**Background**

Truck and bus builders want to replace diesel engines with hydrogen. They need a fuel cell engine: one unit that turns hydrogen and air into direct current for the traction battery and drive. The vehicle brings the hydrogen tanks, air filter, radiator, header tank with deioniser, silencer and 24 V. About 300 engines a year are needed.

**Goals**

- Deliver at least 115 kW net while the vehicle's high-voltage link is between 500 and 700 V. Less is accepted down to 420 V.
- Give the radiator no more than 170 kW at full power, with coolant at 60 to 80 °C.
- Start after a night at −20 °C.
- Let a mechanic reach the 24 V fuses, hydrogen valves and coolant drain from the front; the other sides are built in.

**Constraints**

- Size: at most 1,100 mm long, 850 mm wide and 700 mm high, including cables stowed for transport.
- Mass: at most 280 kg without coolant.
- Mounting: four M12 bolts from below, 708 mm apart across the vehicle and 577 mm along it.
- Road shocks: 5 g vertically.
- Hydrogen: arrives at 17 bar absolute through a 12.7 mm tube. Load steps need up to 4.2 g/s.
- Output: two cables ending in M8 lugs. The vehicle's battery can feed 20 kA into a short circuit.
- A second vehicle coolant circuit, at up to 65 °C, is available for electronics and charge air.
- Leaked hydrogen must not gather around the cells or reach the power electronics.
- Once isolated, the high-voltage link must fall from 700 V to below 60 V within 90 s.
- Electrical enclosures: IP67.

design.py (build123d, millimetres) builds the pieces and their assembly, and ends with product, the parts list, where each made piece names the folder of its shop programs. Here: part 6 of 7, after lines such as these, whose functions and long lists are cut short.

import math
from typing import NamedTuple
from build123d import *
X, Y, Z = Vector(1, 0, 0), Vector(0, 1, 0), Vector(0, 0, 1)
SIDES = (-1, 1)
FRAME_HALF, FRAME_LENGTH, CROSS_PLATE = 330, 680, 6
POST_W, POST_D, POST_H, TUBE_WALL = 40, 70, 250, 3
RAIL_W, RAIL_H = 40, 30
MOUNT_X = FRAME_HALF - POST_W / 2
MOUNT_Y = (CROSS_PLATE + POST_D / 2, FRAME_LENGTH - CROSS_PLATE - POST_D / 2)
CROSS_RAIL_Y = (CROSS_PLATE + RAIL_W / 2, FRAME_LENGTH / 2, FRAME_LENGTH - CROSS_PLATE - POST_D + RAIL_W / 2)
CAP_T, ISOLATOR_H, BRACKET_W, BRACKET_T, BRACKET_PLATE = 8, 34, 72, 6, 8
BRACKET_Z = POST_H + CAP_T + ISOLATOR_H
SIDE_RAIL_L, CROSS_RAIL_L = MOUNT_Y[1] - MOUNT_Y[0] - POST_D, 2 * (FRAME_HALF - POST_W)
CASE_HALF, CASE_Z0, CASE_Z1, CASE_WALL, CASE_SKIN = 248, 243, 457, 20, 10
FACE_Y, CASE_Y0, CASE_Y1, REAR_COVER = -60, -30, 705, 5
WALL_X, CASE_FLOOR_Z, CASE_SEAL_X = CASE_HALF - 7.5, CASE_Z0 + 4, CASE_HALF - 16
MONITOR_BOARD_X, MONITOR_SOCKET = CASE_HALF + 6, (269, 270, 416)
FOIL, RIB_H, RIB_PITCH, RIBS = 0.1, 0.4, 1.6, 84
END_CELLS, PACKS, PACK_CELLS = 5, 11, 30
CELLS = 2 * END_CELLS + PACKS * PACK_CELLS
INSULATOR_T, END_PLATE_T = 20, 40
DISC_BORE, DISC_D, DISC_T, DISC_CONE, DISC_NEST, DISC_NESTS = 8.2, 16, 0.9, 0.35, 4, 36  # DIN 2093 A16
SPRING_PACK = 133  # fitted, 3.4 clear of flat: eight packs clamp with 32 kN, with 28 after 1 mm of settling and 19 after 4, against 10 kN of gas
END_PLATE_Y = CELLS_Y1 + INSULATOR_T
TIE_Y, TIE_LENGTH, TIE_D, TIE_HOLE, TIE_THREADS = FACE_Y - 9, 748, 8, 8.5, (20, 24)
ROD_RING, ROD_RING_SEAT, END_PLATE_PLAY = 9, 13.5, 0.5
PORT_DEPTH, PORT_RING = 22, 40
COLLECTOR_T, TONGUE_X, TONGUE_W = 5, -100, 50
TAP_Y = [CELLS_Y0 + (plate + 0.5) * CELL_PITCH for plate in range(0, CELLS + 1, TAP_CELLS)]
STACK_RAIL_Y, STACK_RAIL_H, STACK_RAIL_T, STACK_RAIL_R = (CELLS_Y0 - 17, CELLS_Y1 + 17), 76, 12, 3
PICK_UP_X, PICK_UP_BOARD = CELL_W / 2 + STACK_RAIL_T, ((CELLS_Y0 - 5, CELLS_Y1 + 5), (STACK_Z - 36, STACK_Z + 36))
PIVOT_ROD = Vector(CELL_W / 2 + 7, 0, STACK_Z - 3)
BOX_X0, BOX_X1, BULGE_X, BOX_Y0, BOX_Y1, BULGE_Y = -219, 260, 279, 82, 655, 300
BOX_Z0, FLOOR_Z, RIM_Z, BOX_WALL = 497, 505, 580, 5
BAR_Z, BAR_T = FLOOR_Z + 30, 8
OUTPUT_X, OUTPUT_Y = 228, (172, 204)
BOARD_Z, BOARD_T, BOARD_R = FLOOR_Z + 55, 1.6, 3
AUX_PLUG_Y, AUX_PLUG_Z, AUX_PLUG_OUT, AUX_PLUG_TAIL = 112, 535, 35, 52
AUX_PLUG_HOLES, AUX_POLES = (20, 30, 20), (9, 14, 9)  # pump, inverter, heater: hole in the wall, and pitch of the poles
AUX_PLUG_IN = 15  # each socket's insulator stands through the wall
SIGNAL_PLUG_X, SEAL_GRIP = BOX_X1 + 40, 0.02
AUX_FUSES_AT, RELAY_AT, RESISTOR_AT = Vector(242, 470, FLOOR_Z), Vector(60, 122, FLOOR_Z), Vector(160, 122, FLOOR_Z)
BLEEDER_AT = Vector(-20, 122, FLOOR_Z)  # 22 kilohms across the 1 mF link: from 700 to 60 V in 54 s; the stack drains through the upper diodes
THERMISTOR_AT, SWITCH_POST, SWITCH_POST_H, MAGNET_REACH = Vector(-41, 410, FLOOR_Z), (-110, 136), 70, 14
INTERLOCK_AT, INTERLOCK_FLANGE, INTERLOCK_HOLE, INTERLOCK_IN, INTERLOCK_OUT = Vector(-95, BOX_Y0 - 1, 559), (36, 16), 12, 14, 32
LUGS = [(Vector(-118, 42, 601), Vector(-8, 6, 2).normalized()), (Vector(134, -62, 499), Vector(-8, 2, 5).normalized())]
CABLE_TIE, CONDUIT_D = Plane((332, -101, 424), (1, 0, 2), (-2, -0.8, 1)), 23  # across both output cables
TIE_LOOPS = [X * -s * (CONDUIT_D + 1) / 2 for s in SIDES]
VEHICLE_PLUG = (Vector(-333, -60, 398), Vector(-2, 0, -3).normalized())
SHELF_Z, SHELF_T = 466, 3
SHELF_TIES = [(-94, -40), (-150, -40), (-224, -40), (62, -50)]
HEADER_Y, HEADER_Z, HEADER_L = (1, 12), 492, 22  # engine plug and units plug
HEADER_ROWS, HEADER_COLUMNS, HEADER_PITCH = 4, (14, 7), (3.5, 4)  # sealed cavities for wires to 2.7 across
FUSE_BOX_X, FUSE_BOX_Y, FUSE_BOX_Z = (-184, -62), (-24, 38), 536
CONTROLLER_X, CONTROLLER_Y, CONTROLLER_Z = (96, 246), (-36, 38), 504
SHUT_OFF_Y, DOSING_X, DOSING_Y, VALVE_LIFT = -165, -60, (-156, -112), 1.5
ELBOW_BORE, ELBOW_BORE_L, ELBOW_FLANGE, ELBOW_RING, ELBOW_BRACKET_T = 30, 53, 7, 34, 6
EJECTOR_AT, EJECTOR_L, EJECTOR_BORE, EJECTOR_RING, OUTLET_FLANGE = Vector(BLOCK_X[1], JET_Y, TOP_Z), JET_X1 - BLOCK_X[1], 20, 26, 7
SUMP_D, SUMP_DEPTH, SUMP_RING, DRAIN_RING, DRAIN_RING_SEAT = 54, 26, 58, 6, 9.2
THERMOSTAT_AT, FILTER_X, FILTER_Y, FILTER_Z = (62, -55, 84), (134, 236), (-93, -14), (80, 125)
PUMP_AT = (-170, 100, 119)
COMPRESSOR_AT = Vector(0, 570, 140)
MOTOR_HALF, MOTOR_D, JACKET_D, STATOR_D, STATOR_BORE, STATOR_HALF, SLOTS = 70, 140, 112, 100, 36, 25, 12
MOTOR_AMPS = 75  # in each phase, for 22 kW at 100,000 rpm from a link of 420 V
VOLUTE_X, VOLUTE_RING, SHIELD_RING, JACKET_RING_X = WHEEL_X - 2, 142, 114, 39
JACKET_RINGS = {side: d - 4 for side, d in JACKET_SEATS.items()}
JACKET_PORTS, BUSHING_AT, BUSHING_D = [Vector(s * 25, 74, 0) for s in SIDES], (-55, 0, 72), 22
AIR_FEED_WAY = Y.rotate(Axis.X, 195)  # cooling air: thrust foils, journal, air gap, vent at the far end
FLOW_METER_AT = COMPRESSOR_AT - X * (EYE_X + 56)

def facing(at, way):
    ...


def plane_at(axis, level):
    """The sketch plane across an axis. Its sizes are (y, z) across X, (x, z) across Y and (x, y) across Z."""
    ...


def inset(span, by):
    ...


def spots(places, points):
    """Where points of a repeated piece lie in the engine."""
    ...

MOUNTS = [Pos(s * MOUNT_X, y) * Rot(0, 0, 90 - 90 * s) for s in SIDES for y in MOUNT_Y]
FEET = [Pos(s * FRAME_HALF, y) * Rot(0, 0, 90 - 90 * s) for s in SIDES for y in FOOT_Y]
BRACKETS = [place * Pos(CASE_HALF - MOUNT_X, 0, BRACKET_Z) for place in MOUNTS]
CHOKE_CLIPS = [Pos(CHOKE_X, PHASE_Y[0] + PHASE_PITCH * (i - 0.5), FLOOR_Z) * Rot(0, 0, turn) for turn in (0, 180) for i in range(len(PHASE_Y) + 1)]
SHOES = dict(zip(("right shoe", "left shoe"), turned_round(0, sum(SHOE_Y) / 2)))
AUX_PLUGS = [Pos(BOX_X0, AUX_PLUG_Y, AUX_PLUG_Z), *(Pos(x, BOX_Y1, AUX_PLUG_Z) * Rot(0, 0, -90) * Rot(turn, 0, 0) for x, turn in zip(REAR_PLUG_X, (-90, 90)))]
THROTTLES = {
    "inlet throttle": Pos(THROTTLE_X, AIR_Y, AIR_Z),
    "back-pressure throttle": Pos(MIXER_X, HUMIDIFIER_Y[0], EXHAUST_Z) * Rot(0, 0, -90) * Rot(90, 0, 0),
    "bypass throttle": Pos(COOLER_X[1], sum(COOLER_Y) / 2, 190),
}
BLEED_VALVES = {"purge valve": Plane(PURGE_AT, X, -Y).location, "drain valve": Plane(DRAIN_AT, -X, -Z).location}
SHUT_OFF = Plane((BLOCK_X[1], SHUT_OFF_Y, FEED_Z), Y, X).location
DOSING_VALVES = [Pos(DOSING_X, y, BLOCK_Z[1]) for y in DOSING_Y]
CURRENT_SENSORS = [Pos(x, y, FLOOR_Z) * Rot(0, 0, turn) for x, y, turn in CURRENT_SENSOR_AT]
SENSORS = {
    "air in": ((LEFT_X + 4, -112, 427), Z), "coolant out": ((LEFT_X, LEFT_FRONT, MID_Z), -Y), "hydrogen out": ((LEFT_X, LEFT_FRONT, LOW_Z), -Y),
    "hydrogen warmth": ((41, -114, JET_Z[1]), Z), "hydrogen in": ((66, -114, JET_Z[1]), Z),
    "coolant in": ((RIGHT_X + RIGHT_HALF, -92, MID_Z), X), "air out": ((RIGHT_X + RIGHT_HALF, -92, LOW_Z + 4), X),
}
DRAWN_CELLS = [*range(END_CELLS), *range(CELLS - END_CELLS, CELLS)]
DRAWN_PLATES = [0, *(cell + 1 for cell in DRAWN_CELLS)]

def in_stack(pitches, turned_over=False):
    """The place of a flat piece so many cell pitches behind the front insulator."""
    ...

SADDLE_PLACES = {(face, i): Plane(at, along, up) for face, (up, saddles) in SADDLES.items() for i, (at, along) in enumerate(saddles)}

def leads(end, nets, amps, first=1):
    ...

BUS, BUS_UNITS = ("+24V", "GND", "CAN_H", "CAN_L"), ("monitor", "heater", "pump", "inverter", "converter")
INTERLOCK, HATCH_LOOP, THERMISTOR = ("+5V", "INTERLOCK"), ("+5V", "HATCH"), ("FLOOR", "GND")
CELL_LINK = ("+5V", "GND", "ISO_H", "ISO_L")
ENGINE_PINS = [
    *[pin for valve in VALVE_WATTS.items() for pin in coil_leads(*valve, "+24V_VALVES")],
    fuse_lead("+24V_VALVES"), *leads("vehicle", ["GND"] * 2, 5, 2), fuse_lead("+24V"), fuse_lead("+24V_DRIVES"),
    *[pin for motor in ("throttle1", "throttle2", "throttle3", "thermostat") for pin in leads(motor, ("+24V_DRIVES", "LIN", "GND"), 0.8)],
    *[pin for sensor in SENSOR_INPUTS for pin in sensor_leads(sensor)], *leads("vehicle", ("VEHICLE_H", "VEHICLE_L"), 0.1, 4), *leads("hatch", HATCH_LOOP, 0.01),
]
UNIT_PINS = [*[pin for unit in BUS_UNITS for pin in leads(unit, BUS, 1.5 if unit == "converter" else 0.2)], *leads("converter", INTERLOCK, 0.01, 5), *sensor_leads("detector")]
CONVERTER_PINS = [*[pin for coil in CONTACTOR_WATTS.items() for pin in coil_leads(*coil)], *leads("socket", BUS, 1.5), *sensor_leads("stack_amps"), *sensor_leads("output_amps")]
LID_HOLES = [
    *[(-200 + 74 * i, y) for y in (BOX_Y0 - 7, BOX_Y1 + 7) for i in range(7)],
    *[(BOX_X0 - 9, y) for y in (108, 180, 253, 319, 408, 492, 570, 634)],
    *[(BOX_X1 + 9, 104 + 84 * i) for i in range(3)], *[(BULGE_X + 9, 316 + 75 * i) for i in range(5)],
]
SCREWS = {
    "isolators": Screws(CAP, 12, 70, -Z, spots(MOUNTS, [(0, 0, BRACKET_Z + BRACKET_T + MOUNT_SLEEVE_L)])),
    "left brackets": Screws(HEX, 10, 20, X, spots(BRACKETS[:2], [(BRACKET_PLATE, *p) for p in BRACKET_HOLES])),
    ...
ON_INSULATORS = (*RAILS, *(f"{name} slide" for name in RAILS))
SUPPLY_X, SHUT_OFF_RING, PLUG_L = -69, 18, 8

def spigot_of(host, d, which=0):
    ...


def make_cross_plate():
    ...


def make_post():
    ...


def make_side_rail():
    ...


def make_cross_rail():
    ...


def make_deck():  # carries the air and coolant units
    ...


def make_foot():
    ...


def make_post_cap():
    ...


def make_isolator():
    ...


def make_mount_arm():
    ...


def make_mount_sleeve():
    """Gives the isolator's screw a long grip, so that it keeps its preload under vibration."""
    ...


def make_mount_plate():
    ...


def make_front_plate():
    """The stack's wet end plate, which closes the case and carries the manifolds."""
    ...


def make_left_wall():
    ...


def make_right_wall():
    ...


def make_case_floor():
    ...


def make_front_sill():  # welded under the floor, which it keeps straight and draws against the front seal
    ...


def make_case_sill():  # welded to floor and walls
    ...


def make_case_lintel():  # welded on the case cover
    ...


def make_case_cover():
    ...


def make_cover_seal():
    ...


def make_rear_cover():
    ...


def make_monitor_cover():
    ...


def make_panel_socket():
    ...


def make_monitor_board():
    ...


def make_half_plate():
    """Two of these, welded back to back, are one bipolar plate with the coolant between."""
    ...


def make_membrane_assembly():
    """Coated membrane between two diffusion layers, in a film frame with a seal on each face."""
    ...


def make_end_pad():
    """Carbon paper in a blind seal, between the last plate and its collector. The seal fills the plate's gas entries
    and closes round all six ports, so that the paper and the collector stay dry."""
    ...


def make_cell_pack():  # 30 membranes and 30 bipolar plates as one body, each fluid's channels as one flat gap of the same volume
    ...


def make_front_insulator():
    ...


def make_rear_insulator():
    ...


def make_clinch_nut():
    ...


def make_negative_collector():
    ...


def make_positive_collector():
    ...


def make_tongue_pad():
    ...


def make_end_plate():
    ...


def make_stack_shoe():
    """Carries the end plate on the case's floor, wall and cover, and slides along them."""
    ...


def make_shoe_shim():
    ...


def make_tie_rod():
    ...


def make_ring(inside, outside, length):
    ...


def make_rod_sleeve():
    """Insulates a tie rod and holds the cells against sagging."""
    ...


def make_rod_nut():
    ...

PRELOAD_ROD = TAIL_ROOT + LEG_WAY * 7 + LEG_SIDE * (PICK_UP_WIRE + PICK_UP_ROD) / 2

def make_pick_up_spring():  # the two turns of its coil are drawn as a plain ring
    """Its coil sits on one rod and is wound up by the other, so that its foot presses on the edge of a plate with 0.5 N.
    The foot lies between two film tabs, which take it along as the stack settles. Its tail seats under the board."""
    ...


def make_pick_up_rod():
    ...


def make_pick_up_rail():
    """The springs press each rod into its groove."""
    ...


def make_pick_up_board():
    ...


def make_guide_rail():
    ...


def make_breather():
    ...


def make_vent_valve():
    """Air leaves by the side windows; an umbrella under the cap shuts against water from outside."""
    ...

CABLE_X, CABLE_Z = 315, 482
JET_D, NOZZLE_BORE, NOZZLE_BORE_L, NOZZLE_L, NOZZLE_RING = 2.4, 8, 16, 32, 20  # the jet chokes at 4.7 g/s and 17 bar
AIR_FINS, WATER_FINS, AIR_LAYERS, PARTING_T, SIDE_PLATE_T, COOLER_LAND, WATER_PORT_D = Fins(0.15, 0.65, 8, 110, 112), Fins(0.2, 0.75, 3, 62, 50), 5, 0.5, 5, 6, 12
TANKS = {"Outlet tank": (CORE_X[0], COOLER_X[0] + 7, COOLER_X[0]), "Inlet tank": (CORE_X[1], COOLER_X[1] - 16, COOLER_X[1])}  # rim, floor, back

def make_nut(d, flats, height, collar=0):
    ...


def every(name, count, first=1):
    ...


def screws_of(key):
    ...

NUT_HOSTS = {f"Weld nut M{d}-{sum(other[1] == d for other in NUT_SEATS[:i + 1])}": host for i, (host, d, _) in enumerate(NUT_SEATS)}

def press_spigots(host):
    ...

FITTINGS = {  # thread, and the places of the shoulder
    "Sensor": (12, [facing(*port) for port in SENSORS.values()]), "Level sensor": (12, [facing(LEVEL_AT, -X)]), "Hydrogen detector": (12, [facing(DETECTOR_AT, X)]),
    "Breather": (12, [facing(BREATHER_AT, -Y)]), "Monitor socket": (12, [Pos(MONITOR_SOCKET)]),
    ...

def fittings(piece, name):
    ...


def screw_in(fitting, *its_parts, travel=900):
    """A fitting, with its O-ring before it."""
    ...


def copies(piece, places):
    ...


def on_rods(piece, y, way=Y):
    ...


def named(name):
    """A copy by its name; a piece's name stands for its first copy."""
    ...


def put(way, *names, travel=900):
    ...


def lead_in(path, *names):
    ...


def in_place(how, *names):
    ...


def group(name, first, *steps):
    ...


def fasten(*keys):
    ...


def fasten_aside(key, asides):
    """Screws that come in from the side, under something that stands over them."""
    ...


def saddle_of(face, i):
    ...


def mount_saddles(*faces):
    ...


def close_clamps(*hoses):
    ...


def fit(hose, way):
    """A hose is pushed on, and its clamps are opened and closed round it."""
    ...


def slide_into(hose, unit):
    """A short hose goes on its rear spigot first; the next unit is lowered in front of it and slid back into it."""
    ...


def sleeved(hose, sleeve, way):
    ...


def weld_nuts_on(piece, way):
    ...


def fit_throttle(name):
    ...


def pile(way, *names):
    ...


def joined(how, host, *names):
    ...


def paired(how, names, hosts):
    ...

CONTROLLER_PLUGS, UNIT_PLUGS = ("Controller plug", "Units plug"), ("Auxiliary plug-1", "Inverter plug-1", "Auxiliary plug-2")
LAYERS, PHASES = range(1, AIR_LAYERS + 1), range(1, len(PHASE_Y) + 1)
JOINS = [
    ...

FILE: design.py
    *[join for i in PHASES for join in (
        *joined("glue", f"Choke former-{i}", f"Choke winding-{i}", *every("Choke core", 2, 2 * i - 1), *every("Choke cheek", 2, 2 * i - 1)),
        *joined("glue", f"Choke winding-{i}", *every("Choke barrier", 2, 2 * i - 1)),
        *joined("weld", f"Choke winding-{i}", f"Choke input lead-{i}", f"Choke output lead-{i}"))],
    *joined("solder", "Converter board", *every("Gate connector", 8), *every("Phase sensor", 4)),
    *[[f"{name} plug-1", f"{name} socket-1", "press"] for name in ("Output", "Signal", "Interlock")],
    *joined("solder", "Controller board", *CONTROLLER_PLUGS), *joined("glue", "Controller housing", *CONTROLLER_PLUGS),
    ["Transit tie-1", "Eye bolt-1", "tie"], ["Transit tie-1", "Cable lug-1", "tie"],
    # Hydrogen module and hoses
    *joined("press", "Ejector", "Diffuser"), *joined("press", "Separator", "Dip tube"), *joined("crimp", "Feed tube", "Feed elbow", "Tube union"), *joined("clamp", "Feed tube", "Tube clip"),
    *joined("weld", "Filter screen", "Filter mesh"), *paired("tie", every("Sleeve tie", 2), ["Inlet sleeve-1", "Outlet sleeve-1"]),
    *paired("clamp", ["Inlet sleeve-1", "Outlet sleeve-1"], ["Coolant inlet hose-1", "Coolant outlet hose-1"]),
    *paired("press", ["Exhaust cover-1", "Radiator cover-1", "Vent cover-1"], ["Exhaust mixer-1", "Radiator joiner-1", spigot_of("Right manifold", 8)]),
    # Humidifier and intercooler
    *[join for i in (1, 2) for join in joined("weld", f"Tube sheet-{i}", *every("Humidifier shell", 2), "Humidifier baffle", *every("Humidifier foot", 2))],
    *joined("weld", "Humidifier shell-1", "Humidifier shell-2"),
    *[join for i, sheets in enumerate(zip(["Side plate", *every("Parting sheet", 2 * AIR_LAYERS)[1::2]], [*every("Parting sheet", 2 * AIR_LAYERS)[::2], "Port plate"]), 1)
      for sheet in sheets for join in joined("braze", sheet, f"Water frame-{i}", *every("Water fins", 2, 2 * i - 1))],
    *[join for i in LAYERS for sheet in every("Parting sheet", 2, 2 * i - 1) for join in joined("braze", sheet, f"Port bar-{i}", f"Closing bar-{i}", f"Air fins-{i}")],
    *[join for tank_name, leg in zip(TANKS, every("Cooler leg", 2)) for join in joined("weld", tank_name, "Side plate", "Port plate", leg)],
    # Compressor
    *joined("press", "Motor housing", "Cooling jacket"), *joined("press", "Cooling jacket", "Stator core"), *joined("glue", "Stator core", "Stator winding"),
    *paired("press", every("Journal foil", 2), every("Bearing shield", 2)), *paired("press", every("Dowel", 4), sorted(2 * every("Bearing shield", 2))),
    *joined("glue", "Rotor shaft", *every("Rotor magnet", 2)), *joined("press", "Rotor sleeve", *every("Rotor magnet", 2), "Rotor end ring", "Rotor shaft"),
    *[["Rotor shaft-1", named(hub), "press"] for hub in ("Rotor end ring", "Thrust runner", "Shaft sleeve", "Low-stage impeller", "High-stage impeller")],
]


# What moves: copies, joint and drive

class Mover(NamedTuple):
    copies: list
    case: str  # the fixed part of its drive
    kind: str
    at: Vector
    axis: Vector
    travel: float  # 0 if it turns all round
    rated: float  # N m or N
    speed: float  # degrees or mm a second

MOVERS = {
    "compressor": Mover([*every("Rotor magnet", 2), *map(named, (
        "Rotor shaft", "Rotor sleeve", "Rotor end ring", "Thrust runner", "Shaft sleeve", "Low-stage impeller", "High-stage impeller", "Low-stage nut", "High-stage nut"))],
        "Stator winding-1", "hinge", COMPRESSOR_AT, X, 0, 2.1, 600000),
    "pump": Mover(["Pump impeller-1"], "Coolant pump-1", "hinge", PUMP_AT, Y, 0, 2.2, 33000),
    "thermostat": Mover(["Thermostat rotor-1"], "Thermostat motor-1", "hinge", THERMOSTAT_AT, Z, 90, 3, 20),
    **{name: Mover([f"Throttle disc-{i}"], f"Throttle body-{i}", "hinge", (place * Pos(24, 0, 0)).position, place.y_axis.direction, 90, 1, 600)
       for i, (name, place) in enumerate(THROTTLES.items(), 1)},
    "shut-off valve": Mover(["Shut-off plunger-1"], "Shut-off valve-1", "slide", SHUT_OFF.position, X, VALVE_LIFT, 70, 100),
    **{f"dosing valve {i}": Mover([f"Dosing plunger-{i}"], f"Dosing valve-{i}", "slide", place.position, Z, VALVE_LIFT, 40, 100) for i, place in enumerate(DOSING_VALVES, 1)},
    **{name: Mover([f"Bleed plunger-{i}"], f"Bleed valve-{i}", "slide", place.position, place.x_axis.direction, VALVE_LIFT, 10, 100)
       for i, (name, place) in enumerate(BLEED_VALVES.items(), 1)},
}


# Order of assembly

def bipolar_plate(plate):
    first = 2 * DRAWN_PLATES.index(plate) + 1
    return [group(f"plate {plate}", f"Half plate-{first}", put(Y, f"Half plate-{first + 1}")), put(Y, f"@plate {plate}")]


def stack_cells(cells):
    return [step for cell in cells for step in (put(Y, f"Membrane assembly-{DRAWN_CELLS.index(cell) + 1}"), *bipolar_plate(cell + 1))]


def compressor_stage(i, stage, hub):
    out = X * SIDES[i - 1]
    return [
        group(f"{stage} shield", f"Bearing shield-{i}", *pile(-out, f"Journal foil-{i}", f"Snap ring-{i}", f"O-ring {SHIELD_RING}-{2 * i - 1}"), put(out, *every("Dowel", 2, 2 * i - 1))),
        *pile(out, f"@{stage} shield", *hub, f"O-ring {SHIELD_RING}-{2 * i}", f"Back plate-{i}"), put(out, *every("Sealing washer", 6, 6 * i - 5), travel=10), *fasten(f"{stage} shield"),
        *pile(out, f"{stage.title()}-stage impeller", f"{stage.title()}-stage nut", f"O-ring {VOLUTE_RING}-{i}", f"{stage.title()}-stage volute"), *fasten(f"{stage} volute"),
    ]


def water_layer(i):
    return [put(Y, f"Water frame-{i}"), put(Y, *every("Water fins", 2, 2 * i - 1))]


FRAME_STEPS = [
    {"put": ["Cross rail-2"]}, put(-X, "Side rail-1"), put(X, "Side rail-2"), put(Z, *every("Post", 4)), put(Z, "Cross rail-1", "Cross rail-3"),
    put(-Y, "Cross plate-1"), put(Y, "Cross plate-2"), put(Z, *every("Foot", 4)), weld_nuts_on("Foot", Z),
    group("deck", "Deck", weld_nuts_on("Deck", -Z)), put(Z, "@deck"),
    *[step for nut, cap in NUT_HOSTS.items() if cap.startswith("Post cap") for step in (group(cap.lower(), cap, put(-Z, nut)), put(Z, f"@{cap.lower()}"))],
    *mount_saddles("deck"), put(Z, *every("Isolator", 4)),
]
AUXILIARY_STEPS = [
    group("stator", "Stator core", in_place("wound", "Stator winding"), put(X, "Cooling jacket"), *[put(X * s, f"O-ring {ring}") for s, ring in JACKET_RINGS.items()]),
    group("rotor", "Rotor shaft", *pile(X, *every("Rotor magnet", 2), "Rotor end ring", "Rotor sleeve")),
    group("compressor", "Motor housing", *press_spigots("Motor housing"), put(X, "@stator"), *screw_in("Lead bushing-1"), *screw_in("Vent valve-3"),
          *compressor_stage(1, "low", ["Shaft sleeve"])[:2], put(X, "@rotor"), *compressor_stage(2, "high", ["Thrust foil-1", "Thrust runner", "Thrust foil-2"]),
          *compressor_stage(1, "low", ["Shaft sleeve"])[2:], put(AIR_FEED_WAY, "Air tail"), put(AIR_FEED_WAY.rotate(Axis.Z, 180), "Gallery plug 6-2")),
    *pile(Z, "Coolant heater", "Compressor inverter", "@compressor"), *fasten("heater", "inverter", "compressor"),
    *fit("Crossover hose", -Y), put(-X, "Intake hose", travel=30), put(-X, "Air flow meter"), close_clamps("Intake hose"),
    group("intercooler", "Side plate",
          *[step for i in LAYERS for step in (
              *water_layer(i), put(Y, f"Parting sheet-{2 * i - 1}"), put(Y, f"Port bar-{i}", f"Closing bar-{i}", f"Air fins-{i}"), put(Y, f"Parting sheet-{2 * i}"))],
          *water_layer(AIR_LAYERS + 1), put(Y, "Port plate"), put(-X, "Outlet tank"), put(X, "Inlet tank"), put(-Z, *every("Cooler leg", 2)),
          *[step for host in ("Port plate", *TANKS) for step in press_spigots(host)], *screw_in("Bleed elbow-3"), *screw_in("Bleed tail-1")),
    *slide_into("Charge air hose", "@intercooler"), *fasten("intercooler"), close_clamps("Charge air hose"), *fit_throttle("bypass throttle"), *fit("Bearing air hose", Z),
    group("humidifier", "Tube sheet-1", *pile(Y, "Humidifier baffle", *every("Humidifier shell", 2), "Tube sheet-2"), put(-Z, *every("Humidifier foot", 2)),
          *[step for i in (1, 2) for step in (
              group(f"cartridge {i}", f"Fibre cartridge-{i}", put(-Y, f"Cartridge seal-{i}"), put(Y, f"Cartridge seal-{i + 2}")), put(Y, f"@cartridge {i}"), *screw_in(f"Float drain-{i}"))],
          *[step for i, (cap, out) in enumerate((("Front cap", -Y), ("Rear cap", Y)), 1) for step in (
              group(cap.lower(), cap, *press_spigots(cap)), *pile(out, f"Humidifier gasket-{i}", f"@{cap.lower()}"), *fasten(cap.lower()))],
          *fit_throttle("back-pressure throttle")),
    *slide_into("Cooled air hose", "@humidifier"), *fasten_aside("humidifier", [Y * -30, Y * 28] * 2), close_clamps("Cooled air hose"),
    put(Z, "Coolant pump", "Pump impeller"), put(Z, "Thermostat valve", "Thermostat motor", "Thermostat rotor"),
    *fasten("pump", "thermostat"),
    group("filter head", "Filter head", *press_spigots("Filter head")),
    group("filter", "Filter bowl", *press_spigots("Filter bowl"), *screw_in("Drain cock-1"), group("screen", "Filter screen", put(-Z, "Filter mesh"), put(Z, *every("Screen post", 2))),
          *pile(Z, "@screen", "Filter seal", "@filter head"), *fasten("filter head", "filter end")),
    put(Z, "@filter"), *fasten("filter"),
    *[step for hose in ("Pump hose", "Heater feed hose", "Heater return hose", "Inverter hose", "Jacket hose") for step in fit(hose, Z)],
    put(Y, "Intercooler hose", travel=30), put(Y, "Return joiner"), close_clamps("Intercooler hose"),
    put(-X, "Radiator hose", travel=30), put(-Y, "Radiator joiner"), close_clamps("Radiator hose"),
    put(-Y, "Exhaust hose", travel=30), put(-Y, "Exhaust tee"), close_clamps("Exhaust hose"),
    in_place("threaded", "Sump hose"), put(Z, "Sump joiner", travel=30), *fit("Bypass hose", X), close_clamps("Sump hose"), *fasten("frame earth"),
]
STACK_STEPS = [
    *[group(f"{pole.lower()} collector", f"{pole} collector", put(-Z, f"Clinch nut-{i}", f"Clinch nut-{i + 2}", travel=15)) for i, pole in enumerate(("Negative", "Positive"), 1)],
    group("springs", "Pick-up rod-1", put(Y, *every("Pick-up spring", len(TAP_Y)))),
    group("pick-ups", "Pick-up rail", put(X, "Pick-up rod-2"), put(-X, "@springs"), put(X, "Pick-up board"), *fasten("pick-up board")),
    group("case", "Case floor", put(-X, "Left wall"), put(X, "Right wall"), put(Z, "Case sill"), put(-Z, "Front sill"), *screw_in("Bleed elbow-2")),
    group("case cover", "Case cover", put(Z, "Case lintel")),
    group("monitor cover", "Monitor cover", *screw_in("Monitor socket-1")),
    *[group(f"bracket {i}", f"Mount plate-{i}", put(Z, f"Mount arm-{i}")) for i in range(1, 5)],
    group("stack", "Front plate", put(Y, *every("Tie rod", 8)), put(-Y, *every(f"O-ring {ROD_RING}", 8)), put(-Y, *every("Rod nut", 8)), put(Y, *every("Rod sleeve", 8)),
          put(Y, *every(f"O-ring {PORT_RING}", 6, 7)), *pile(Y, "Front insulator", "@negative collector", "End pad-1"), *bipolar_plate(0), *stack_cells(DRAWN_CELLS[:END_CELLS]),
          *pile(Y, *every("Cell pack", PACKS)), *stack_cells(DRAWN_CELLS[END_CELLS:]), *pile(Y, "End pad-2", "Tongue pad", "@positive collector", "Rear insulator", "End plate"),
          put(Y, *every("Spring pack", 8)), put(Y, *every("Tie nut", 8)),
          *pile(X, "@pick-ups", "Shoe shim-1", "Stack shoe-1"), *pile(-X, "Guide rail", "Shoe shim-2", "Stack shoe-2"), *fasten(*ON_INSULATORS, *SHOES),
          put(Y, "Front seal"), lead_in([Y * 5, Z * -400], "@case"), *fasten("front plate", "front sill"), put(Z, *every("Cover seal", 2)), put(Z, "@case cover"), *fasten("case cover"),
          put(Z, "Terminal collar"), in_place("threaded", "Collar dam"), in_place("poured", "Terminal potting"),
          *pile(Y, "Rear seal", "Rear cover"), *fasten("rear cover", "sill", "lintel"), *screw_in("Vent valve-1"), *screw_in("Vent valve-2"), *screw_in("Hydrogen detector-1"),
          put(X, *every("Board spacer", 4)), put(X, "Monitor board"), *fasten("monitor board"), *pile(X, "Monitor seal", "@monitor cover"), *fasten("monitor cover"),
          *pile(-X, "@bracket 1", "@bracket 2"), *pile(X, "@bracket 3", "@bracket 4"), *fasten("left brackets", "right brackets", "clip points"), *mount_saddles("front", "edge", "left", "right")),
    put(Z, "@stack"), put(Z, *every("Mount sleeve", 4)), *fasten("isolators", "case earth"), *fit("Sweep air hose", -X),
]
FRONT_STEPS = [
    put(-Y, *every(f"O-ring {PORT_RING}", 6)),
    group("left manifold", "Left manifold", *press_spigots("Left manifold"), *[step for sensor in every("Sensor", 3) for step in screw_in(sensor)]),
    group("right manifold", "Right manifold", *press_spigots("Right manifold"), put(Z, "Gallery plug 6-1"), *screw_in("Sensor-6"), *screw_in("Sensor-7")),
    put(-Y, "Tube stay"), *fasten("tube stay"),
    group("valve block", "Valve block", put(Y, *every("Gallery plug 10", 2)), put(-Z, "Gallery plug 8"),
          put(X, f"O-ring {SHUT_OFF_RING}"), put(X, "Shut-off valve", "Shut-off plunger"), *fasten("shut-off valve")),
    group("ejector", "Ejector", *pile(-X, "Diffuser", "Nozzle", f"O-ring {NOZZLE_RING}"), group("ejector outlet", "Ejector outlet", *press_spigots("Ejector outlet")),
          *pile(X, f"O-ring {EJECTOR_RING}", "@ejector outlet"), *fasten("ejector outlet")),
    group("hydrogen module", "Separator", *press_spigots("Separator"), *screw_in("Bleed elbow-1"), *pile(Z, "Dip tube", f"O-ring {PORT_RING}-13", "@ejector"), *fasten("ejector"),
          *screw_in("Relief valve-1"), *screw_in("Sensor-4"), *screw_in("Sensor-5"), put(-X, "@valve block"), *fasten("jet joint"),
          *pile(-Z, f"O-ring {SUMP_RING}", "Separator bowl"), *fasten("bowl"), *screw_in("Level sensor-1"),
          put(-Z, f"O-ring {DRAIN_RING}"), put(-Z, "Bleed valve-2", "Bleed plunger-2"), *fasten("drain valve")),
    group("front module", "@hydrogen module", *pile(X, "Hydrogen feed hose", "@right manifold"), *pile(-X, "Hydrogen return hose", "@left manifold")),  # pushed together on the bench
    put(-Y, "@front module"), *fasten("left manifold", "right manifold", "separator", "valve block"), close_clamps("Hydrogen feed hose", "Hydrogen return hose"),
    *[step for i in (1, 2) for step in screw_in(f"Dosing valve-{i}", f"Dosing plunger-{i}", f"Coil nut-{i}")], *screw_in("Feed elbow-1"), *screw_in("Supply sensor-1", travel=20),
    put(-Y, "Valve plate"), *fasten("valve plate"), put(-Y, "Bleed valve-1", "Bleed plunger-1"), *fasten("purge valve"), *fit("Purge feed hose", -Y),
    group("outlet elbow", "Outlet elbow", *press_spigots("Outlet elbow")), *pile(-Y, f"O-ring {ELBOW_RING}", "@outlet elbow"), *fasten("outlet elbow"),
    group("inlet elbow", "Inlet elbow", *press_spigots("Inlet elbow"), *fit_throttle("inlet throttle"), put(Y, "Elbow bracket"), *fasten("inlet elbow")),
    put(-Y, "@inlet elbow"), *fasten("elbow bracket"),
    *fit("Air inlet hose", -X), *fit("Humid air hose", -Z), *sleeved("Air outlet hose", "Air sleeve", -Y), *sleeved("Coolant outlet hose", "Outlet sleeve", -Y),
    *sleeved("Coolant inlet hose", "Inlet sleeve", -Y), *pile(X, "Deioniser joiner", "Deioniser hose"),
    close_clamps("Air outlet hose", "Coolant outlet hose", "Coolant inlet hose", "Deioniser hose"), in_place("tied", *every("Sleeve tie", 2)),
    put(-Y, "Exhaust mixer", travel=30), put(Z, "Hose joiner-1"), put(X, "Hose joiner-2", "Check valve"), close_clamps("Exhaust mixer"),
    *fit("Relief hose", Z), *fit("Water hose", -Z), *fit("Purge hose", X),
    put(-Z, "Feed tube"), in_place("opened", "Tube clip"), *fasten("tube clip"), put(-Z, "Tube union"),
]
CONVERTER_STEPS = [
    group("shelf", "Shelf", weld_nuts_on("Shelf", -Z)), put(Z, *every("Shelf spacer", 5), travel=10), put(Z, "@shelf"), *fasten("shelf"),
    *[step for i in PHASES for step in (
        group(f"welded choke {i}", f"Choke former-{i}", in_place("wound", f"Choke winding-{i}"), put(X, f"Choke core-{2 * i - 1}"), put(-X, f"Choke core-{2 * i}"),
              put(Z, f"Choke input lead-{i}", f"Choke output lead-{i}")),
        group(f"choke {i}", f"@welded choke {i}", put(-Z, *every("Choke cheek", 2, 2 * i - 1)), put(Z, *every("Choke barrier", 2, 2 * i - 1))))],
    group("converter box", "Converter box", put(-Z, "Channel cover"), *screw_in("Hose tail-1"), *screw_in("Hose tail-2"), *screw_in("Breather-1")),
    *pile(Z, "Neck seal", "Collar seal", "@converter box"), *fasten("converter"), *fit("Converter hose", Y),
    put(X, "Output socket", "Signal socket"), put(-Y, "Interlock socket"), put(Y, "Inverter plug"),
    *[put(-place.x_axis.direction, f"Auxiliary plug-{i}", f"Plug lever-{i}") for i, place in enumerate(AUX_PLUGS[::2], 1)],
    *fasten("output socket", "signal socket", "interlock socket", "side plug", "rear plugs"), *mount_saddles("floor"),
    put(Z, *every("Power module", 4), *every("Current sensor", 2), "Contactor", "Auxiliary fuses", "Precharge relay", "Precharge resistor", "Bleed resistor", "Thermistor"),
    *fasten("modules", "current sensors", "contactor", "auxiliary fuses", "precharge relay", "precharge resistor", "bleed resistor", "thermistor"),
    put(Z, *every("Bar post", 2), *every("Board post", 6), "Switch post", *every("Choke pad", 4)), put(Z, "Hatch switch"),
    *pile(Z, "Input bar", *(f"@choke {i}" for i in PHASES)), put(Z, *every("Choke clip", 5)), lead_in([Z * 5, X * 3, Z * 300], *every("Choke clip", 5, 6)),
    *fasten_aside("choke clips", [X * 2] * len(CHOKE_CLIPS)),
    *pile(Z, "Minus bar", "Output bar", "Link capacitor", "Output fuse"),
    *fasten("bar posts", "stack terminals", "choke inputs", "capacitor", "module ends", "module minus", "fuse in", "contactor poles", "output minus", "output plus",
            "link plus", "link minus", "stack sense", "output sense"),
    group("converter board", "Converter board", put(-Z, *every("Gate connector", 8), *every("Phase sensor", 4))), put(Z, "@converter board"), *fasten("converter board"),
    *pile(Z, "Lid seal", "Converter lid"), put(Z, *every("Lid washer", len(LID_HOLES)), travel=10), *fasten("lid"), put(Z, *every("Eye bolt", 4)),
    group("hatch", "Hatch", put(-Z, "Hatch magnet")), *pile(Z, "Hatch seal", "@hatch"), *fasten("hatch"),
]
CONTROL_STEPS = [
    put(Z, "Fuse box", "Fuse box lid"), *fasten("fuse box"),
    group("controller", "Controller housing", group("controller board", "Controller board", put(Z, *CONTROLLER_PLUGS)), put(Z, "@controller board"),
          *fasten("controller board"), *pile(Z, "Controller gasket", "Controller lid"), *fasten("controller lid")),
    put(Z, "@controller"), put(Z, *every("Foot washer", 2), travel=10), *fasten("controller", "earth"),
    put(X, "Signal plug"), put(-Y, "Interlock plug", travel=14), put(-X, "Vehicle plug"), put(X, "Output plug"), put(Z, *every("Cable lug", 2)),
    in_place("tied", "Transit tie", "Cable tie"), put(-Z, "Exhaust cover"), put(-Y, "Radiator cover", "Vent cover", travel=30),
]


# Wiring
#
# Stack, 220 V 725 A:     collectors, input and minus bars, four chokes and half bridges, each with its own current sensor and trip, link capacitor.
# Link, 420 to 700 V:     315 A fuse, contactor, output socket, Output HV+ and HV- (250 A); Precharge round the contactor, with the bleed resistor.
#                         63 A fuse, inverter (55 A), Motor leads (75 A); 20 A fuse, heater (17 A); 6 A fuse, pump (4 A).
# Vehicle, 24 V 10 A:     vehicle plug, fuse box, controller, as three circuits with a 5 A fuse each that never join: electronics, valves, drives.
#                         Engine leads on to five valve coils, the LIN drives of three throttles and the thermostat,
#                         the supply sensor, eight 5 V sensors and the hatch switch. Units leads CAN and 24 V to converter, inverter, pump, heater,
#                         cell monitor and air flow meter, and takes the hydrogen detector and the output plug's interlock.
# Chassis:                earth screw, converter box, case, Earth strap, frame.

LABELLED = "label sleeve and branch length"


def socket(on, by, at, out, **more):
    return {"on": named(on), "by": by, "at": Vector(at), "out": out, **more}


def socket_in(place, on, by, at, out, **more):
    """A socket of a repeated piece, in that piece's own coordinates."""
    mouth, beyond = spots([place], [Vector(at), Vector(at) + out])
    return socket(on, by, mouth, beyond - mouth, **more)


def sensor_socket(name, i=1):
    return socket_in(FITTINGS[name][1][i - 1], f"{name}-{i}", "Superseal 3", Z * 22, Z, keyed=LABELLED)


def ring_on(key, i, out):
    s = SCREWS[key]
    return socket(screws_of(key)[i], f"ring M{s.d}", s.heads[i], out, row=-s.way)


def header(board, ref, **more):
    return {"board": named(board), "ref": ref, **more}


def controller_end(i):
    """The wires leave the plug's mat seal in four rows."""
    at, columns = Vector(inset(CONTROLLER_X, -HEADER_L)[i - 1], HEADER_Y[i - 1], HEADER_Z), HEADER_COLUMNS[i - 1]
    pins = {str(k + 1): at + (0, HEADER_PITCH[0] * (k % columns - (columns - 1) / 2), HEADER_PITCH[1] * (k // columns - (HEADER_ROWS - 1) / 2)) for k in range(HEADER_ROWS * columns)}
    return socket("Controller board", "mould", at, X * SIDES[i - 1], drawn=named(CONTROLLER_PLUGS[i - 1]), pins=pins)


def on_saddle(face, i, bundle):
    place = SADDLE_PLACES[face, i]
    return {"tie": saddle_of(face, i), "at": place.from_local_coords((7, 0, 6 + bundle / 2)), "along": place.x_dir}


def on_shelf(i, bundle):
    return {"tie": "Shelf-1", "at": (*SHELF_TIES[i], SHELF_Z + bundle / 2), "along": X}


def glued(on, at, along):
    """A dab of silicone."""
    return {"by": "glue", "on": named(on), "at": at, "along": along}


def over_capacitor(x, d):
    return {name: glued("Link capacitor", (x, y, FLOOR_Z + 55 + d / 2), Y) for name, y in (("g1", 320), ("g2", 440), ("g3", 560))}


def breakout(at, along):
    return {"at": at, "along": along}


def covered(cover, *runs):
    return [{"via": via, "cover": cover} for via in runs]


def wire(net, start, end, amps, size=None):
    size = size or ("1.5 mm2" if amps > 5 else "1 mm2" if amps > 2 else "0.75 mm2" if amps > 0.1 else "0.35 mm2")
    colour = {"+24V": "red", "+5V": "pink", "GND": "black"}.get(net.partition("_")[0], {"_H": "yellow", "_L": "green"}.get(net[-2:], "white"))
    return [net, start, end, f"{size} {colour}", amps]


def from_pins(end, pins, size=None, spliced=()):
    """A wire from each pin. Those of the first spliced unit end in a splice, from which both units are fed."""
    wires = []
    for pin, (net, to, amps) in enumerate(pins, 1):
        unit, _, contact = to.partition(".")
        if unit in spliced:
            to = f"splice.{contact}"
            wires += [wire(net, to, f"{fed}.{contact}", amps, size) for fed in spliced]
        wires.append(wire(net, f"{end}.{pin}", to, amps, size))
    return wires


def live(net, start, end, mm2, amps):
    return [net, start, end, f"{mm2} mm2 orange silicone 1000 V", amps]


def harness(name, after, ends, holds, runs, wires=(), cables=()):
    return {"name": name, **({"after": named(after)} if after else {}), "ends": ends, "holds": holds, "runs": runs, "wires": wires, "cables": cables}


def single_lead(name, net, mm2, amps, start, end, *way, after=None, **holds):
    """One high-voltage wire inside the converter."""
    return harness(name, after or BOARD_FITTED, {"a": start, "b": end}, holds, [["a", *way, "b"]], [live(net, "a.1", "b.1", mm2, amps)])


def behind_plug(i, pole):
    """The inner terminal of an auxiliary socket."""
    place = AUX_PLUGS[i - 1]
    return socket(UNIT_PLUGS[i - 1], "ferrule", (place * Pos(AUX_PLUG_IN, 0, 0)).position + Z * pole * AUX_POLES[i - 1] / 2, place.x_axis.direction)


def unit_cable(name, i, mm2, amps, unit, *way, **holds):
    plug = socket_in(AUX_PLUGS[i - 1], UNIT_PLUGS[i - 1], "mould", (-AUX_PLUG_OUT, 0, -AUX_PLUG_TAIL), -Z)
    cores = [[f"{name.upper()}+", "1", "1", "red", amps], ["HV-", "2", "2", "black", amps]]
    return harness(f"{name} HV", None, {"plug": plug, "unit": unit}, holds, [["plug", *way, "unit"]],
                   cables=[{"kind": f"2x{mm2} screened orange silicone cable 1000 V", "from": "plug", "to": "unit", "cores": cores}])


def output_cable(i, pole, to_tie, to_lug):
    at, way = LUGS[i]
    ends = {"plug": socket("Output plug", "mould", (CABLE_X, OUTPUT_Y[i], CABLE_Z), -Z), "vehicle": socket(f"Cable lug-{i + 1}", "ring M8", at, -way, drawn=f"Cable lug-{i + 1}")}
    holds = {"tie": {"by": "Cable tie-1", "at": CABLE_TIE.from_local_coords(TIE_LOOPS[i]), "along": CABLE_TIE.z_dir}}
    return harness(f"Output {pole}", None, ends, holds, covered("orange conduit 17", ["plug", *to_tie, "tie", *to_lug, "vehicle"]), [live(pole, "plug.1", "vehicle.1", 70, 250)])


BOARD_FITTED = screws_of("converter board")[-1]
ENGINE_HARNESS = harness("Engine", None, {
    "ctl": controller_end(1),
    "vehicle": socket("Vehicle plug", "Deutsch 6", VEHICLE_PLUG[0], -VEHICLE_PLUG[1], drawn="Vehicle plug-1"),
    "fuses": socket("Fuse box", "Deutsch 4", (FUSE_BOX_X[1], 2, 496), X),
    "hatch": socket("Interlock socket", "Superseal 2", INTERLOCK_AT - Y * INTERLOCK_OUT, -Y, drawn="Interlock plug-1"),
    "shut": socket_in(SHUT_OFF, "Shut-off valve", "Superseal 2", (0, 27.5, 36), Z, keyed=LABELLED),
    **{f"dose{i}": socket_in(place, f"Dosing valve-{i}", "Superseal 2", (33, 6, 25), X, keyed=LABELLED) for i, place in enumerate(DOSING_VALVES, 1)},
    **{name.split()[0]: socket_in(place, f"Bleed valve-{i}", "Superseal 2", (-9, 30, 2), Y, keyed=LABELLED) for i, (name, place) in enumerate(BLEED_VALVES.items(), 1)},
    **{f"throttle{i}": socket_in(place, f"Throttle cover-{i}", "Superseal 3", (21, -45, 34), -Y, keyed=LABELLED) for i, place in enumerate(THROTTLES.values(), 1)},
    "thermostat": socket("Thermostat motor", "Superseal 3", Vector(THERMOSTAT_AT) + (-28, 10, 34), -X, row=Y, keyed=LABELLED),
    **{f"s{i}": sensor_socket("Sensor", i) for i in range(1, len(SENSORS) + 1)}, "level": sensor_socket("Level sensor"), "supply": sensor_socket("Supply sensor"),
    "splice": {"by": "splice", "at": (-126, -76, 428), "along": Z},
}, {
    "y": breakout((-2, -24, 482), 3 * X + 2 * Y), "valves": breakout((-56, -40, 478), X), "coils": breakout((8, -74, 460), Y - X + Z), "box": breakout((-14, -4, 490), Y),
    "t1": on_shelf(0, 21), "t2": on_shelf(1, 21), "t3": on_shelf(2, 8), "t4": on_shelf(3, 10),
    "f1": on_saddle("front", 3, 10), "f2": on_saddle("front", 4, 12), "f3": on_saddle("front", 5, 12), "f4": on_saddle("edge", 0, 8),
    "left": breakout((-150, -150, 268), Y), "low": breakout((-40, -40, 232), X), "under": breakout((-4, -24, 176), Z), "side": on_saddle("right", 4, 6),
}, [
    *covered("sleeve", ["ctl", 87, "y", 58, "valves"]), *covered("conduit 16", ["valves", 39, "t1", 56, "t2"]),
    *covered(
        "tape",
        ["t2", 77, "t3", 138, (-287, -50, 448), "vehicle"], ["valves", 59, "box", 24, "fuses"], ["box", 155, (-44, 40, 545), (-80, 34, 568), "hatch"],
        ["valves", 81, "coils", 57, (14, -100, 447), "dose2"], ["coils", 95, (14, -135, 448), "dose1"], ["coils", 125, (24, -130, 446), (40, -155, 430), "shut"],
        ["coils", 175, (22, -125, 440), (55, -140, 410), (92, -152, 394), "purge"],
        ["t2", 100, (-172, -85, 490), "s1"], ["t1", 88, (-120, -66, 470), "splice", 97, (-138, -115, 410), "supply"], ["splice", 32, "f2", 132, "f3"],
        ["f3", 109, (-140, -100, 250), "left", 90, (-170, -196, 280), "s3"], ["left", 115, (-160, -190, 320), "s2"], ["left", 100, (-190, -190, 240), "throttle1"],
        ["f3", 90, (-105, -100, 245), "level"], ["f3", 130, (-105, -45, 233), "low", 57, "drain"],
        ["low", 74, "under", 78, "thermostat"], ["under", 165, (0, 60, 130), "throttle2"],
        ["y", 74, "t4", 88, "f1", 175, (225, -68, 440), (258, -52, 410), "f4"], ["t4", 85, (72, -85, 478), "s5"], ["t4", 95, (56, -90, 474), "s4"],
        ["f4", 95, (254, -75, 340), "s6"], ["f4", 115, (254, -75, 310), "s7"], ["f4", 270, (258, -42, 280), (258, 20, 250), "side", 255, (235, 190, 230), (185, 290, 224), "throttle3"]),
], [*from_pins("ctl", ENGINE_PINS, spliced=("throttle1", "supply")), wire("+24V_IN", "vehicle.1", "fuses.1", 10)])

UNITS_HARNESS = harness("Units", None, {
    "ctl": controller_end(2),
    "converter": socket("Signal socket", "Deutsch 6", (SIGNAL_PLUG_X, 118, 558), X, drawn="Signal plug-1"),
    "detector": sensor_socket("Hydrogen detector"),
    "monitor": socket("Monitor socket", "M12 4", Vector(MONITOR_SOCKET) + Z * 12, Z, exit=-Y),
    "heater": socket("Coolant heater", "Deutsch 4", (200, 330, 100), Y, keyed=LABELLED),
    "pump": socket("Coolant pump", "Deutsch 4", Vector(PUMP_AT) + (36, 190, 0), Y, keyed=LABELLED),
    "inverter": socket("Compressor inverter", "Deutsch 4", (-160, 385, 150), X, keyed=LABELLED),
    "air": socket("Air flow meter", "Deutsch 4", FLOW_METER_AT + (-22, 0, 42), Z, keyed=LABELLED),
    "splice": {"by": "splice", "at": (-112, 362, 110), "along": Z},
}, {
    "y": breakout((310, 62, 474), 2 * Y - Z), "r1": on_saddle("right", 0, 10), "r2": on_saddle("right", 1, 10),
    "h1": {"tie": "Bypass hose-1", "at": (225, 260, 190), "along": Y}, "d1": on_saddle("deck", 0, 8), "d2": on_saddle("deck", 1, 8),
}, [
    *covered("conduit 16", ["ctl", 77, "y"]),
    *covered(
        "tape",
        ["y", 120, (318, 100, 525), "converter"], ["y", 95, (308, 45, 432), "detector"], ["y", 131, "r1", 124, "r2"], ["y", 225, (270, 150, 448), "monitor"],
        ["r2", 195, (230, 160, 226), "h1", 245, (135, 335, 120), "d1", 124, "d2"], ["d1", 190, (150, 346, 70), (185, 378, 100), "heater"],
        ["d2", 165, (-120, 338, 80), "pump"], ["d2", 132, "splice", 62, "inverter"], ["splice", 360, (-130, 362, 195), (-200, 420, 205), (-218, 530, 222), "air"]),
], from_pins("ctl", UNIT_PINS, spliced=("inverter", "air")))

FUSE_IN, FUSES_OUT = AUX_FUSES_AT + (0, -60, 20), [AUX_FUSES_AT + (x, 60, 20) for x in (13, 0, -13)]
CONVERTER_HARNESSES = [
    harness("Converter control", BOARD_FITTED, {
        "board": header("Converter board", "J1"),
        "main": socket("Contactor", "JST XH 2", (60, 242, 550), -X, keyed=LABELLED), "precharge": socket("Precharge relay", "JST XH 2", RELAY_AT + (-22, 8, 16), -X, keyed=LABELLED),
        "socket": socket("Signal socket", "solder", (BOX_X1 - 14, 118, 558), -X, row=Y, pitch=3.5),
        "loop": socket("Output socket", "JST XH 2", (BOX_X1 - 14, 188, 547), -X, keyed=LABELLED),
        "stack_amps": socket_in(CURRENT_SENSORS[0], "Current sensor-1", "JST XH 3", (19.5, 0, 14), X, keyed=LABELLED),
        "output_amps": socket_in(CURRENT_SENSORS[1], "Current sensor-2", "JST XH 3", (-12, 8, 16), Y, keyed=LABELLED),
    }, {"y": breakout((-10, 255, 562), Y), "f1": on_saddle("floor", 1, 6), "f2": on_saddle("floor", 3, 4), "g1": glued("Converter box", (135, 148, FLOOR_Z + 3), X)}, [
        ["board", 39, "y", 180, (-42, 195, 556), (-42, 150, 532), "f1", 145, (90, 145, 514), "g1", 134, (195, 150, 526), (226, 126, 553), "socket"],
        ["y", 75, "main"], ["y", 115, (-58, 262, 540), (-76, 280, 518), "f2", 80, "stack_amps"],
        ["f1", 45, "precharge"], ["f1", 90, "output_amps"], ["socket", 110, (215, 150, 562), "loop"],
    ], [*from_pins("board", CONVERTER_PINS, "AWG22 silicone 1000 V"),
        *[wire(net, f"socket.{pin + 4}", f"loop.{pin}", 0.01, "AWG22 silicone 1000 V") for pin, net in enumerate(INTERLOCK, 1)]]),
    harness("Hatch loop", BOARD_FITTED, {
        "socket": socket("Interlock socket", "JST XH 2", INTERLOCK_AT + Y * INTERLOCK_IN, Y),
        "switch": socket("Hatch switch", "lead", Vector(*SWITCH_POST, FLOOR_Z + SWITCH_POST_H) + (7, 0, 4), X),
    }, {}, [["socket", 55, "switch"]], from_pins("socket", leads("switch", HATCH_LOOP, 0.01), "AWG22 silicone 1000 V")),
    harness("Thermistor", BOARD_FITTED, {"board": header("Converter board", "J12"), "probe": socket("Thermistor", "lead", THERMISTOR_AT + (0, 16, 2.5), Y)},
            {}, [["board", 148, (-36, 395, 574), (-36, 440, 545), "probe"]], from_pins("board", leads("probe", THERMISTOR, 0.01), "AWG24 silicone 1000 V")),
    single_lead("Stack sense", "STACK", 0.5, 0.01, header("Converter board", "J11"), ring_on("stack sense", 0, X), 110, (20, 384, 578), "g1", 160, (-105, 380, 570), (-155, 380, 566),
                g1=glued("Converter board", (-27, 390, BOARD_Z + BOARD_T + 1), X)),
    single_lead("Output sense", "OUTPUT", 0.5, 0.01, header("Converter board", "J10"), ring_on("output sense", 0, Y), 85, "g1", 170, (198, 245, 562), g1=over_capacitor(110, 2)["g1"]),
    harness("Precharge", BOARD_FITTED, {
        "link": ring_on("link plus", 0, X), "in": socket("Precharge resistor", "solder", RESISTOR_AT + (25, 0, 15), X),
        "bleed": socket("Bleed resistor", "solder", BLEEDER_AT + (25, 0, 15), X),
    }, {}, [["link", 185, (228, 245, 525), (205, 190, 516), "in"], ["link", 340, (215, 240, 566), (120, 140, 560), (25, 122, 545), "bleed"]],
        [live("LINK", "link.1", "in.1", 1.5, 0.1), live("LINK", "link.1", "bleed.1", 1.5, 0.1)]),
    single_lead("Precharge link", "PRECHARGED", 1.5, 0.1, socket("Precharge resistor", "solder", RESISTOR_AT + (-25, 0, 15), -X),
                socket("Precharge relay", "spade 6.3", RELAY_AT + (22, -7, 26), X), 44),
    single_lead("Precharge output", "OUTPUT", 1.5, 0.1, socket("Precharge relay", "spade 6.3", RELAY_AT + (22, 7, 26), X), ring_on("output sense", 0, -X),
                145, (130, 160, 552), (160, 198, 550)),
    single_lead("Bleed return", "HV-", 1.5, 0.1, socket("Bleed resistor", "solder", BLEEDER_AT + (-25, 0, 15), -X), ring_on("link minus", 1, -Y), 70, (-55, 135, 535)),
    single_lead("Auxiliary feed", "LINK", 16, 76, ring_on("link plus", 1, X), socket("Auxiliary fuses", "ferrule", FUSE_IN, -Y), 135, (238, 320, 530)),
    single_lead("Inverter plus", "INVERTER+", 10, 55, socket("Auxiliary fuses", "ferrule", FUSES_OUT[0], Y), behind_plug(2, -1), 120, "f1", 135, "f2", 145,
                f1=on_saddle("floor", 4, 7), f2=on_saddle("floor", 5, 7)),
    single_lead("Inverter minus", "HV-", 10, 55, ring_on("link minus", 2, Y), behind_plug(2, 1),
                145, (152, 250, 564), "g1", 125, "g2", 125, "g3", 312, (90, 630, 570), (0, 634, 556), (-38, 615, 546), **over_capacitor(150, 7)),
    single_lead("Heater plus", "HEATER+", 4, 17, socket("Auxiliary fuses", "ferrule", FUSES_OUT[1], Y), behind_plug(3, -1),
                225, (230, 615, 530), (150, 626, 530), after=screws_of("auxiliary fuses")[-1]),
    single_lead("Heater minus", "HV-", 4, 17, ring_on("link minus", 3, Y), behind_plug(3, 1),
                145, (175, 250, 564), "g1", 125, "g2", 125, "g3", 125, (140, 620, 562), **over_capacitor(175, 5)),
    single_lead("Pump plus", "PUMP+", 1.5, 4, socket("Auxiliary fuses", "ferrule", FUSES_OUT[2], Y), behind_plug(1, -1),
                105, (215, 585, 562), "g3", 122, "g2", 165, (224, 370, 545), "f0", 275, (224, 250, 520), (208, 200, 515), (208, 120, 525), "g5", 145, "g4", 120, (-65, 100, 520), "f1", 120,
                f0=on_saddle("floor", 0, 4), f1=on_saddle("floor", 2, 4), **{name: over_capacitor(200, 3)[name] for name in ("g2", "g3")},
                **{f"g{i}": glued("Converter box", (x, BOX_Y0 + 9, 535), X) for i, x in ((4, 10), (5, 150))}),
    single_lead("Pump minus", "HV-", 1.5, 4, ring_on("link minus", 0, -Y), behind_plug(1, 1), 185, (-90, 120, 540)),
]

HARNESSES = [
    ENGINE_HARNESS, UNITS_HARNESS, *CONVERTER_HARNESSES,
    output_cable(0, "HV-", [366, (340, 110, 428), (366, 30, 415), (376, -45, 413)], [519, (230, -103, 491), (146, -80, 520), (4, -25, 569)]),
    output_cable(1, "HV+", [408, (326, 130, 405), (349, 40, 394), (365, -55, 386)], [224]),
    unit_cable("Pump", 1, 1.5, 4, socket("Coolant pump", "M17 2", Vector(PUMP_AT) + (-55, 165, 0), -X, exit=Z), 87, "l1", 88, "l2", 255,
               l1=on_saddle("left", 0, 8), l2=on_saddle("left", 1, 8)),
    unit_cable("Inverter", 2, 16, 55, socket("Compressor inverter", "screw", (-263, 415, 190), Z), 295, (-215, 660, 497), "l1", 212, "l2", 96,
               l1=on_saddle("left", 2, 18), l2=on_saddle("left", 3, 18)),
    unit_cable("Heater", 3, 4, 17, socket("Coolant heater", "M23 2", (250, 330, 90), Y), 258, (235, 672, 510), (266, 610, 468), "r1", 120, "r2", 305, (255, 520, 130),
               r1=on_saddle("right", 2, 11), r2=on_saddle("right", 3, 11)),
    harness("Motor leads", screws_of("compressor")[-1], {
        "motor": socket("Stator winding", "lead", COMPRESSOR_AT + (-STATOR_HALF - 18, 0, 36), (Z - X).normalized(), row=Y),
        "inverter": socket("Compressor inverter", "screw", (-180, 495, 190), Z),
    }, {}, covered("orange braid", ["motor", 218, COMPRESSOR_AT + BUSHING_AT, (-85, 530, 232), (-150, 505, 230), "inverter"]),
        [live(phase, f"motor.{i}", f"inverter.{i}", 16, MOTOR_AMPS) for i, phase in enumerate("UVW", 1)]),
    harness("Earth strap", screws_of("case earth")[0], {"case": ring_on("case earth", 0, -Z), "frame": ring_on("frame earth", 0, Y)}, {},
            [["case", 260, (-262, 110, 170), (-272, 150, 70), "frame"]], [["PE", "case.1", "frame.1", "16 mm2 green-yellow flex"]]),
    harness("Cell link", screws_of("monitor board")[-1], {"monitor": header("Monitor board", "J2"), "cells": header("Pick-up board", "J1")}, {},
            covered("twisted", ["monitor", 140, (264, 335, 320), "cells"]), from_pins("monitor", leads("cells", CELL_LINK, 0.1), "AWG26 PTFE")),
    harness("Monitor bus", screws_of("monitor board")[-1], {"monitor": header("Monitor board", "J1"), "socket": socket("Monitor socket", "lead", Vector(MONITOR_SOCKET) - Z * 8, -Z)}, {},
            covered("twisted", ["monitor", 98, (272, 245, 368), "socket"]), from_pins("monitor", leads("socket", BUS, 0.2), "AWG22")),
]


if __name__ == "__main__":
    assembly = Compound(children=[
        *copies(make_cross_plate(), [Pos(0, y) for y in (0, FRAME_LENGTH - CROSS_PLATE)]),  # Cross plate
        *copies(make_post(), MOUNTS),  # Post
        *copies(make_side_rail(), [Pos(s * MOUNT_X, MOUNT_Y[0] + POST_D / 2, POST_W / 2) * Rot(-90, 0, 0) for s in SIDES]),  # Side rail
        *copies(make_cross_rail(), [Pos(-CROSS_RAIL_L / 2, y, RAIL_H / 2) * Rot(0, 90, 0) for y in CROSS_RAIL_Y]),  # Cross rail
        Location() * make_deck(),  # Deck-1
        *copies(make_foot(), FEET),  # Foot
        *copies(make_post_cap(), [place * Pos(0, 0, POST_H) for place in MOUNTS]),  # Post cap
        *copies(make_isolator(), [place * Pos(0, 0, POST_H + CAP_T) for place in MOUNTS]),  # Isolator
        *copies(make_mount_plate(), BRACKETS),  # Mount plate
        *copies(make_mount_arm(), BRACKETS),  # Mount arm
        *copies(make_mount_sleeve(), [place * Pos(0, 0, BRACKET_Z + BRACKET_T) for place in MOUNTS]),  # Mount sleeve

        Location() * make_front_plate(),  # Front plate-1
        Location() * make_left_wall(),  # Left wall-1
        Location() * make_right_wall(),  # Right wall-1
        Location() * make_case_floor(),  # Case floor-1
        Location() * make_front_sill(),  # Front sill-1
        Location() * make_case_sill(),  # Case sill-1
        Location() * make_case_cover(),  # Case cover-1
        Location() * make_case_lintel(),  # Case lintel-1
        Location() * make_rear_cover(),  # Rear cover-1
        Location() * make_monitor_cover(),  # Monitor cover-1
        *copies(make_cover_seal(), [Pos(s * CASE_SEAL_X, 0) for s in SIDES]),  # Cover seal
        *fittings(make_panel_socket(), "Monitor socket"),  # Monitor socket
        plane_at("X", MONITOR_BOARD_X).location * make_monitor_board(),  # Monitor board-1
        *copies(make_ring(4.3, 8, MONITOR_BOARD_X - CASE_HALF), [facing((CASE_HALF, y, z), X) for _, y, z in SCREWS["monitor board"].heads]),  # Board spacer
        *fittings(make_breather(), "Breather"),  # Breather
        *fittings(make_vent_valve(), "Vent valve"),  # Vent valve

        Location() * make_front_insulator(),  # Front insulator-1
        Location() * make_rear_insulator(),  # Rear insulator-1
        Location() * make_negative_collector(),  # Negative collector-1
        Location() * make_positive_collector(),  # Positive collector-1
        Location() * make_tongue_pad(),  # Tongue pad-1
        Location() * make_end_plate(),  # End plate-1
        *copies(make_clinch_nut(), [Pos(x, y, BAR_Z - COLLECTOR_T) for x, y, _ in SCREWS["stack terminals"].heads]),  # Clinch nut
        *copies(make_end_pad(), [in_stack(0), in_stack(CELLS + 1, True)]),  # End pad
        *copies(make_half_plate(), [in_stack(plate + 0.5, over) for plate in DRAWN_PLATES for over in (True, False)]),  # Half plate
        *copies(make_membrane_assembly(), [in_stack(cell + 1) for cell in DRAWN_CELLS]),  # Membrane assembly
        *copies(make_cell_pack(), [in_stack(END_CELLS + 0.5 + i * PACK_CELLS) * Pos(0, 0, FOIL) for i in range(PACKS)]),  # Cell pack
        *copies(make_stack_shoe(), SHOES.values()),  # Stack shoe
        *copies(make_shoe_shim(), SHOES.values()),  # Shoe shim
        *on_rods(make_tie_rod(), TIE_Y),  # Tie rod
        *on_rods(make_rod_sleeve(), CASE_Y0),  # Rod sleeve
        *on_rods(make_rod_nut(), FACE_Y, -Y),  # Rod nut
        *on_rods(make_ring(DISC_BORE, DISC_D, SPRING_PACK), END_PLATE_Y + END_PLATE_T),  # Spring pack
        *on_rods(make_nut(8, 13, 6.8), END_PLATE_Y + END_PLATE_T + SPRING_PACK),  # Tie nut
        Location() * make_pick_up_rail(),  # Pick-up rail-1
        Location() * make_guide_rail(),  # Guide rail-1
        *copies(make_pick_up_rod(), [facing((rod.X, STACK_RAIL_Y[0], rod.Z), Y) for rod in (PIVOT_ROD, PRELOAD_ROD)]),  # Pick-up rod
        *copies(make_pick_up_spring(), [Pos(0, y) for y in TAP_Y]),  # Pick-up spring
        plane_at("X", PICK_UP_X).location * make_pick_up_board(),  # Pick-up board-1
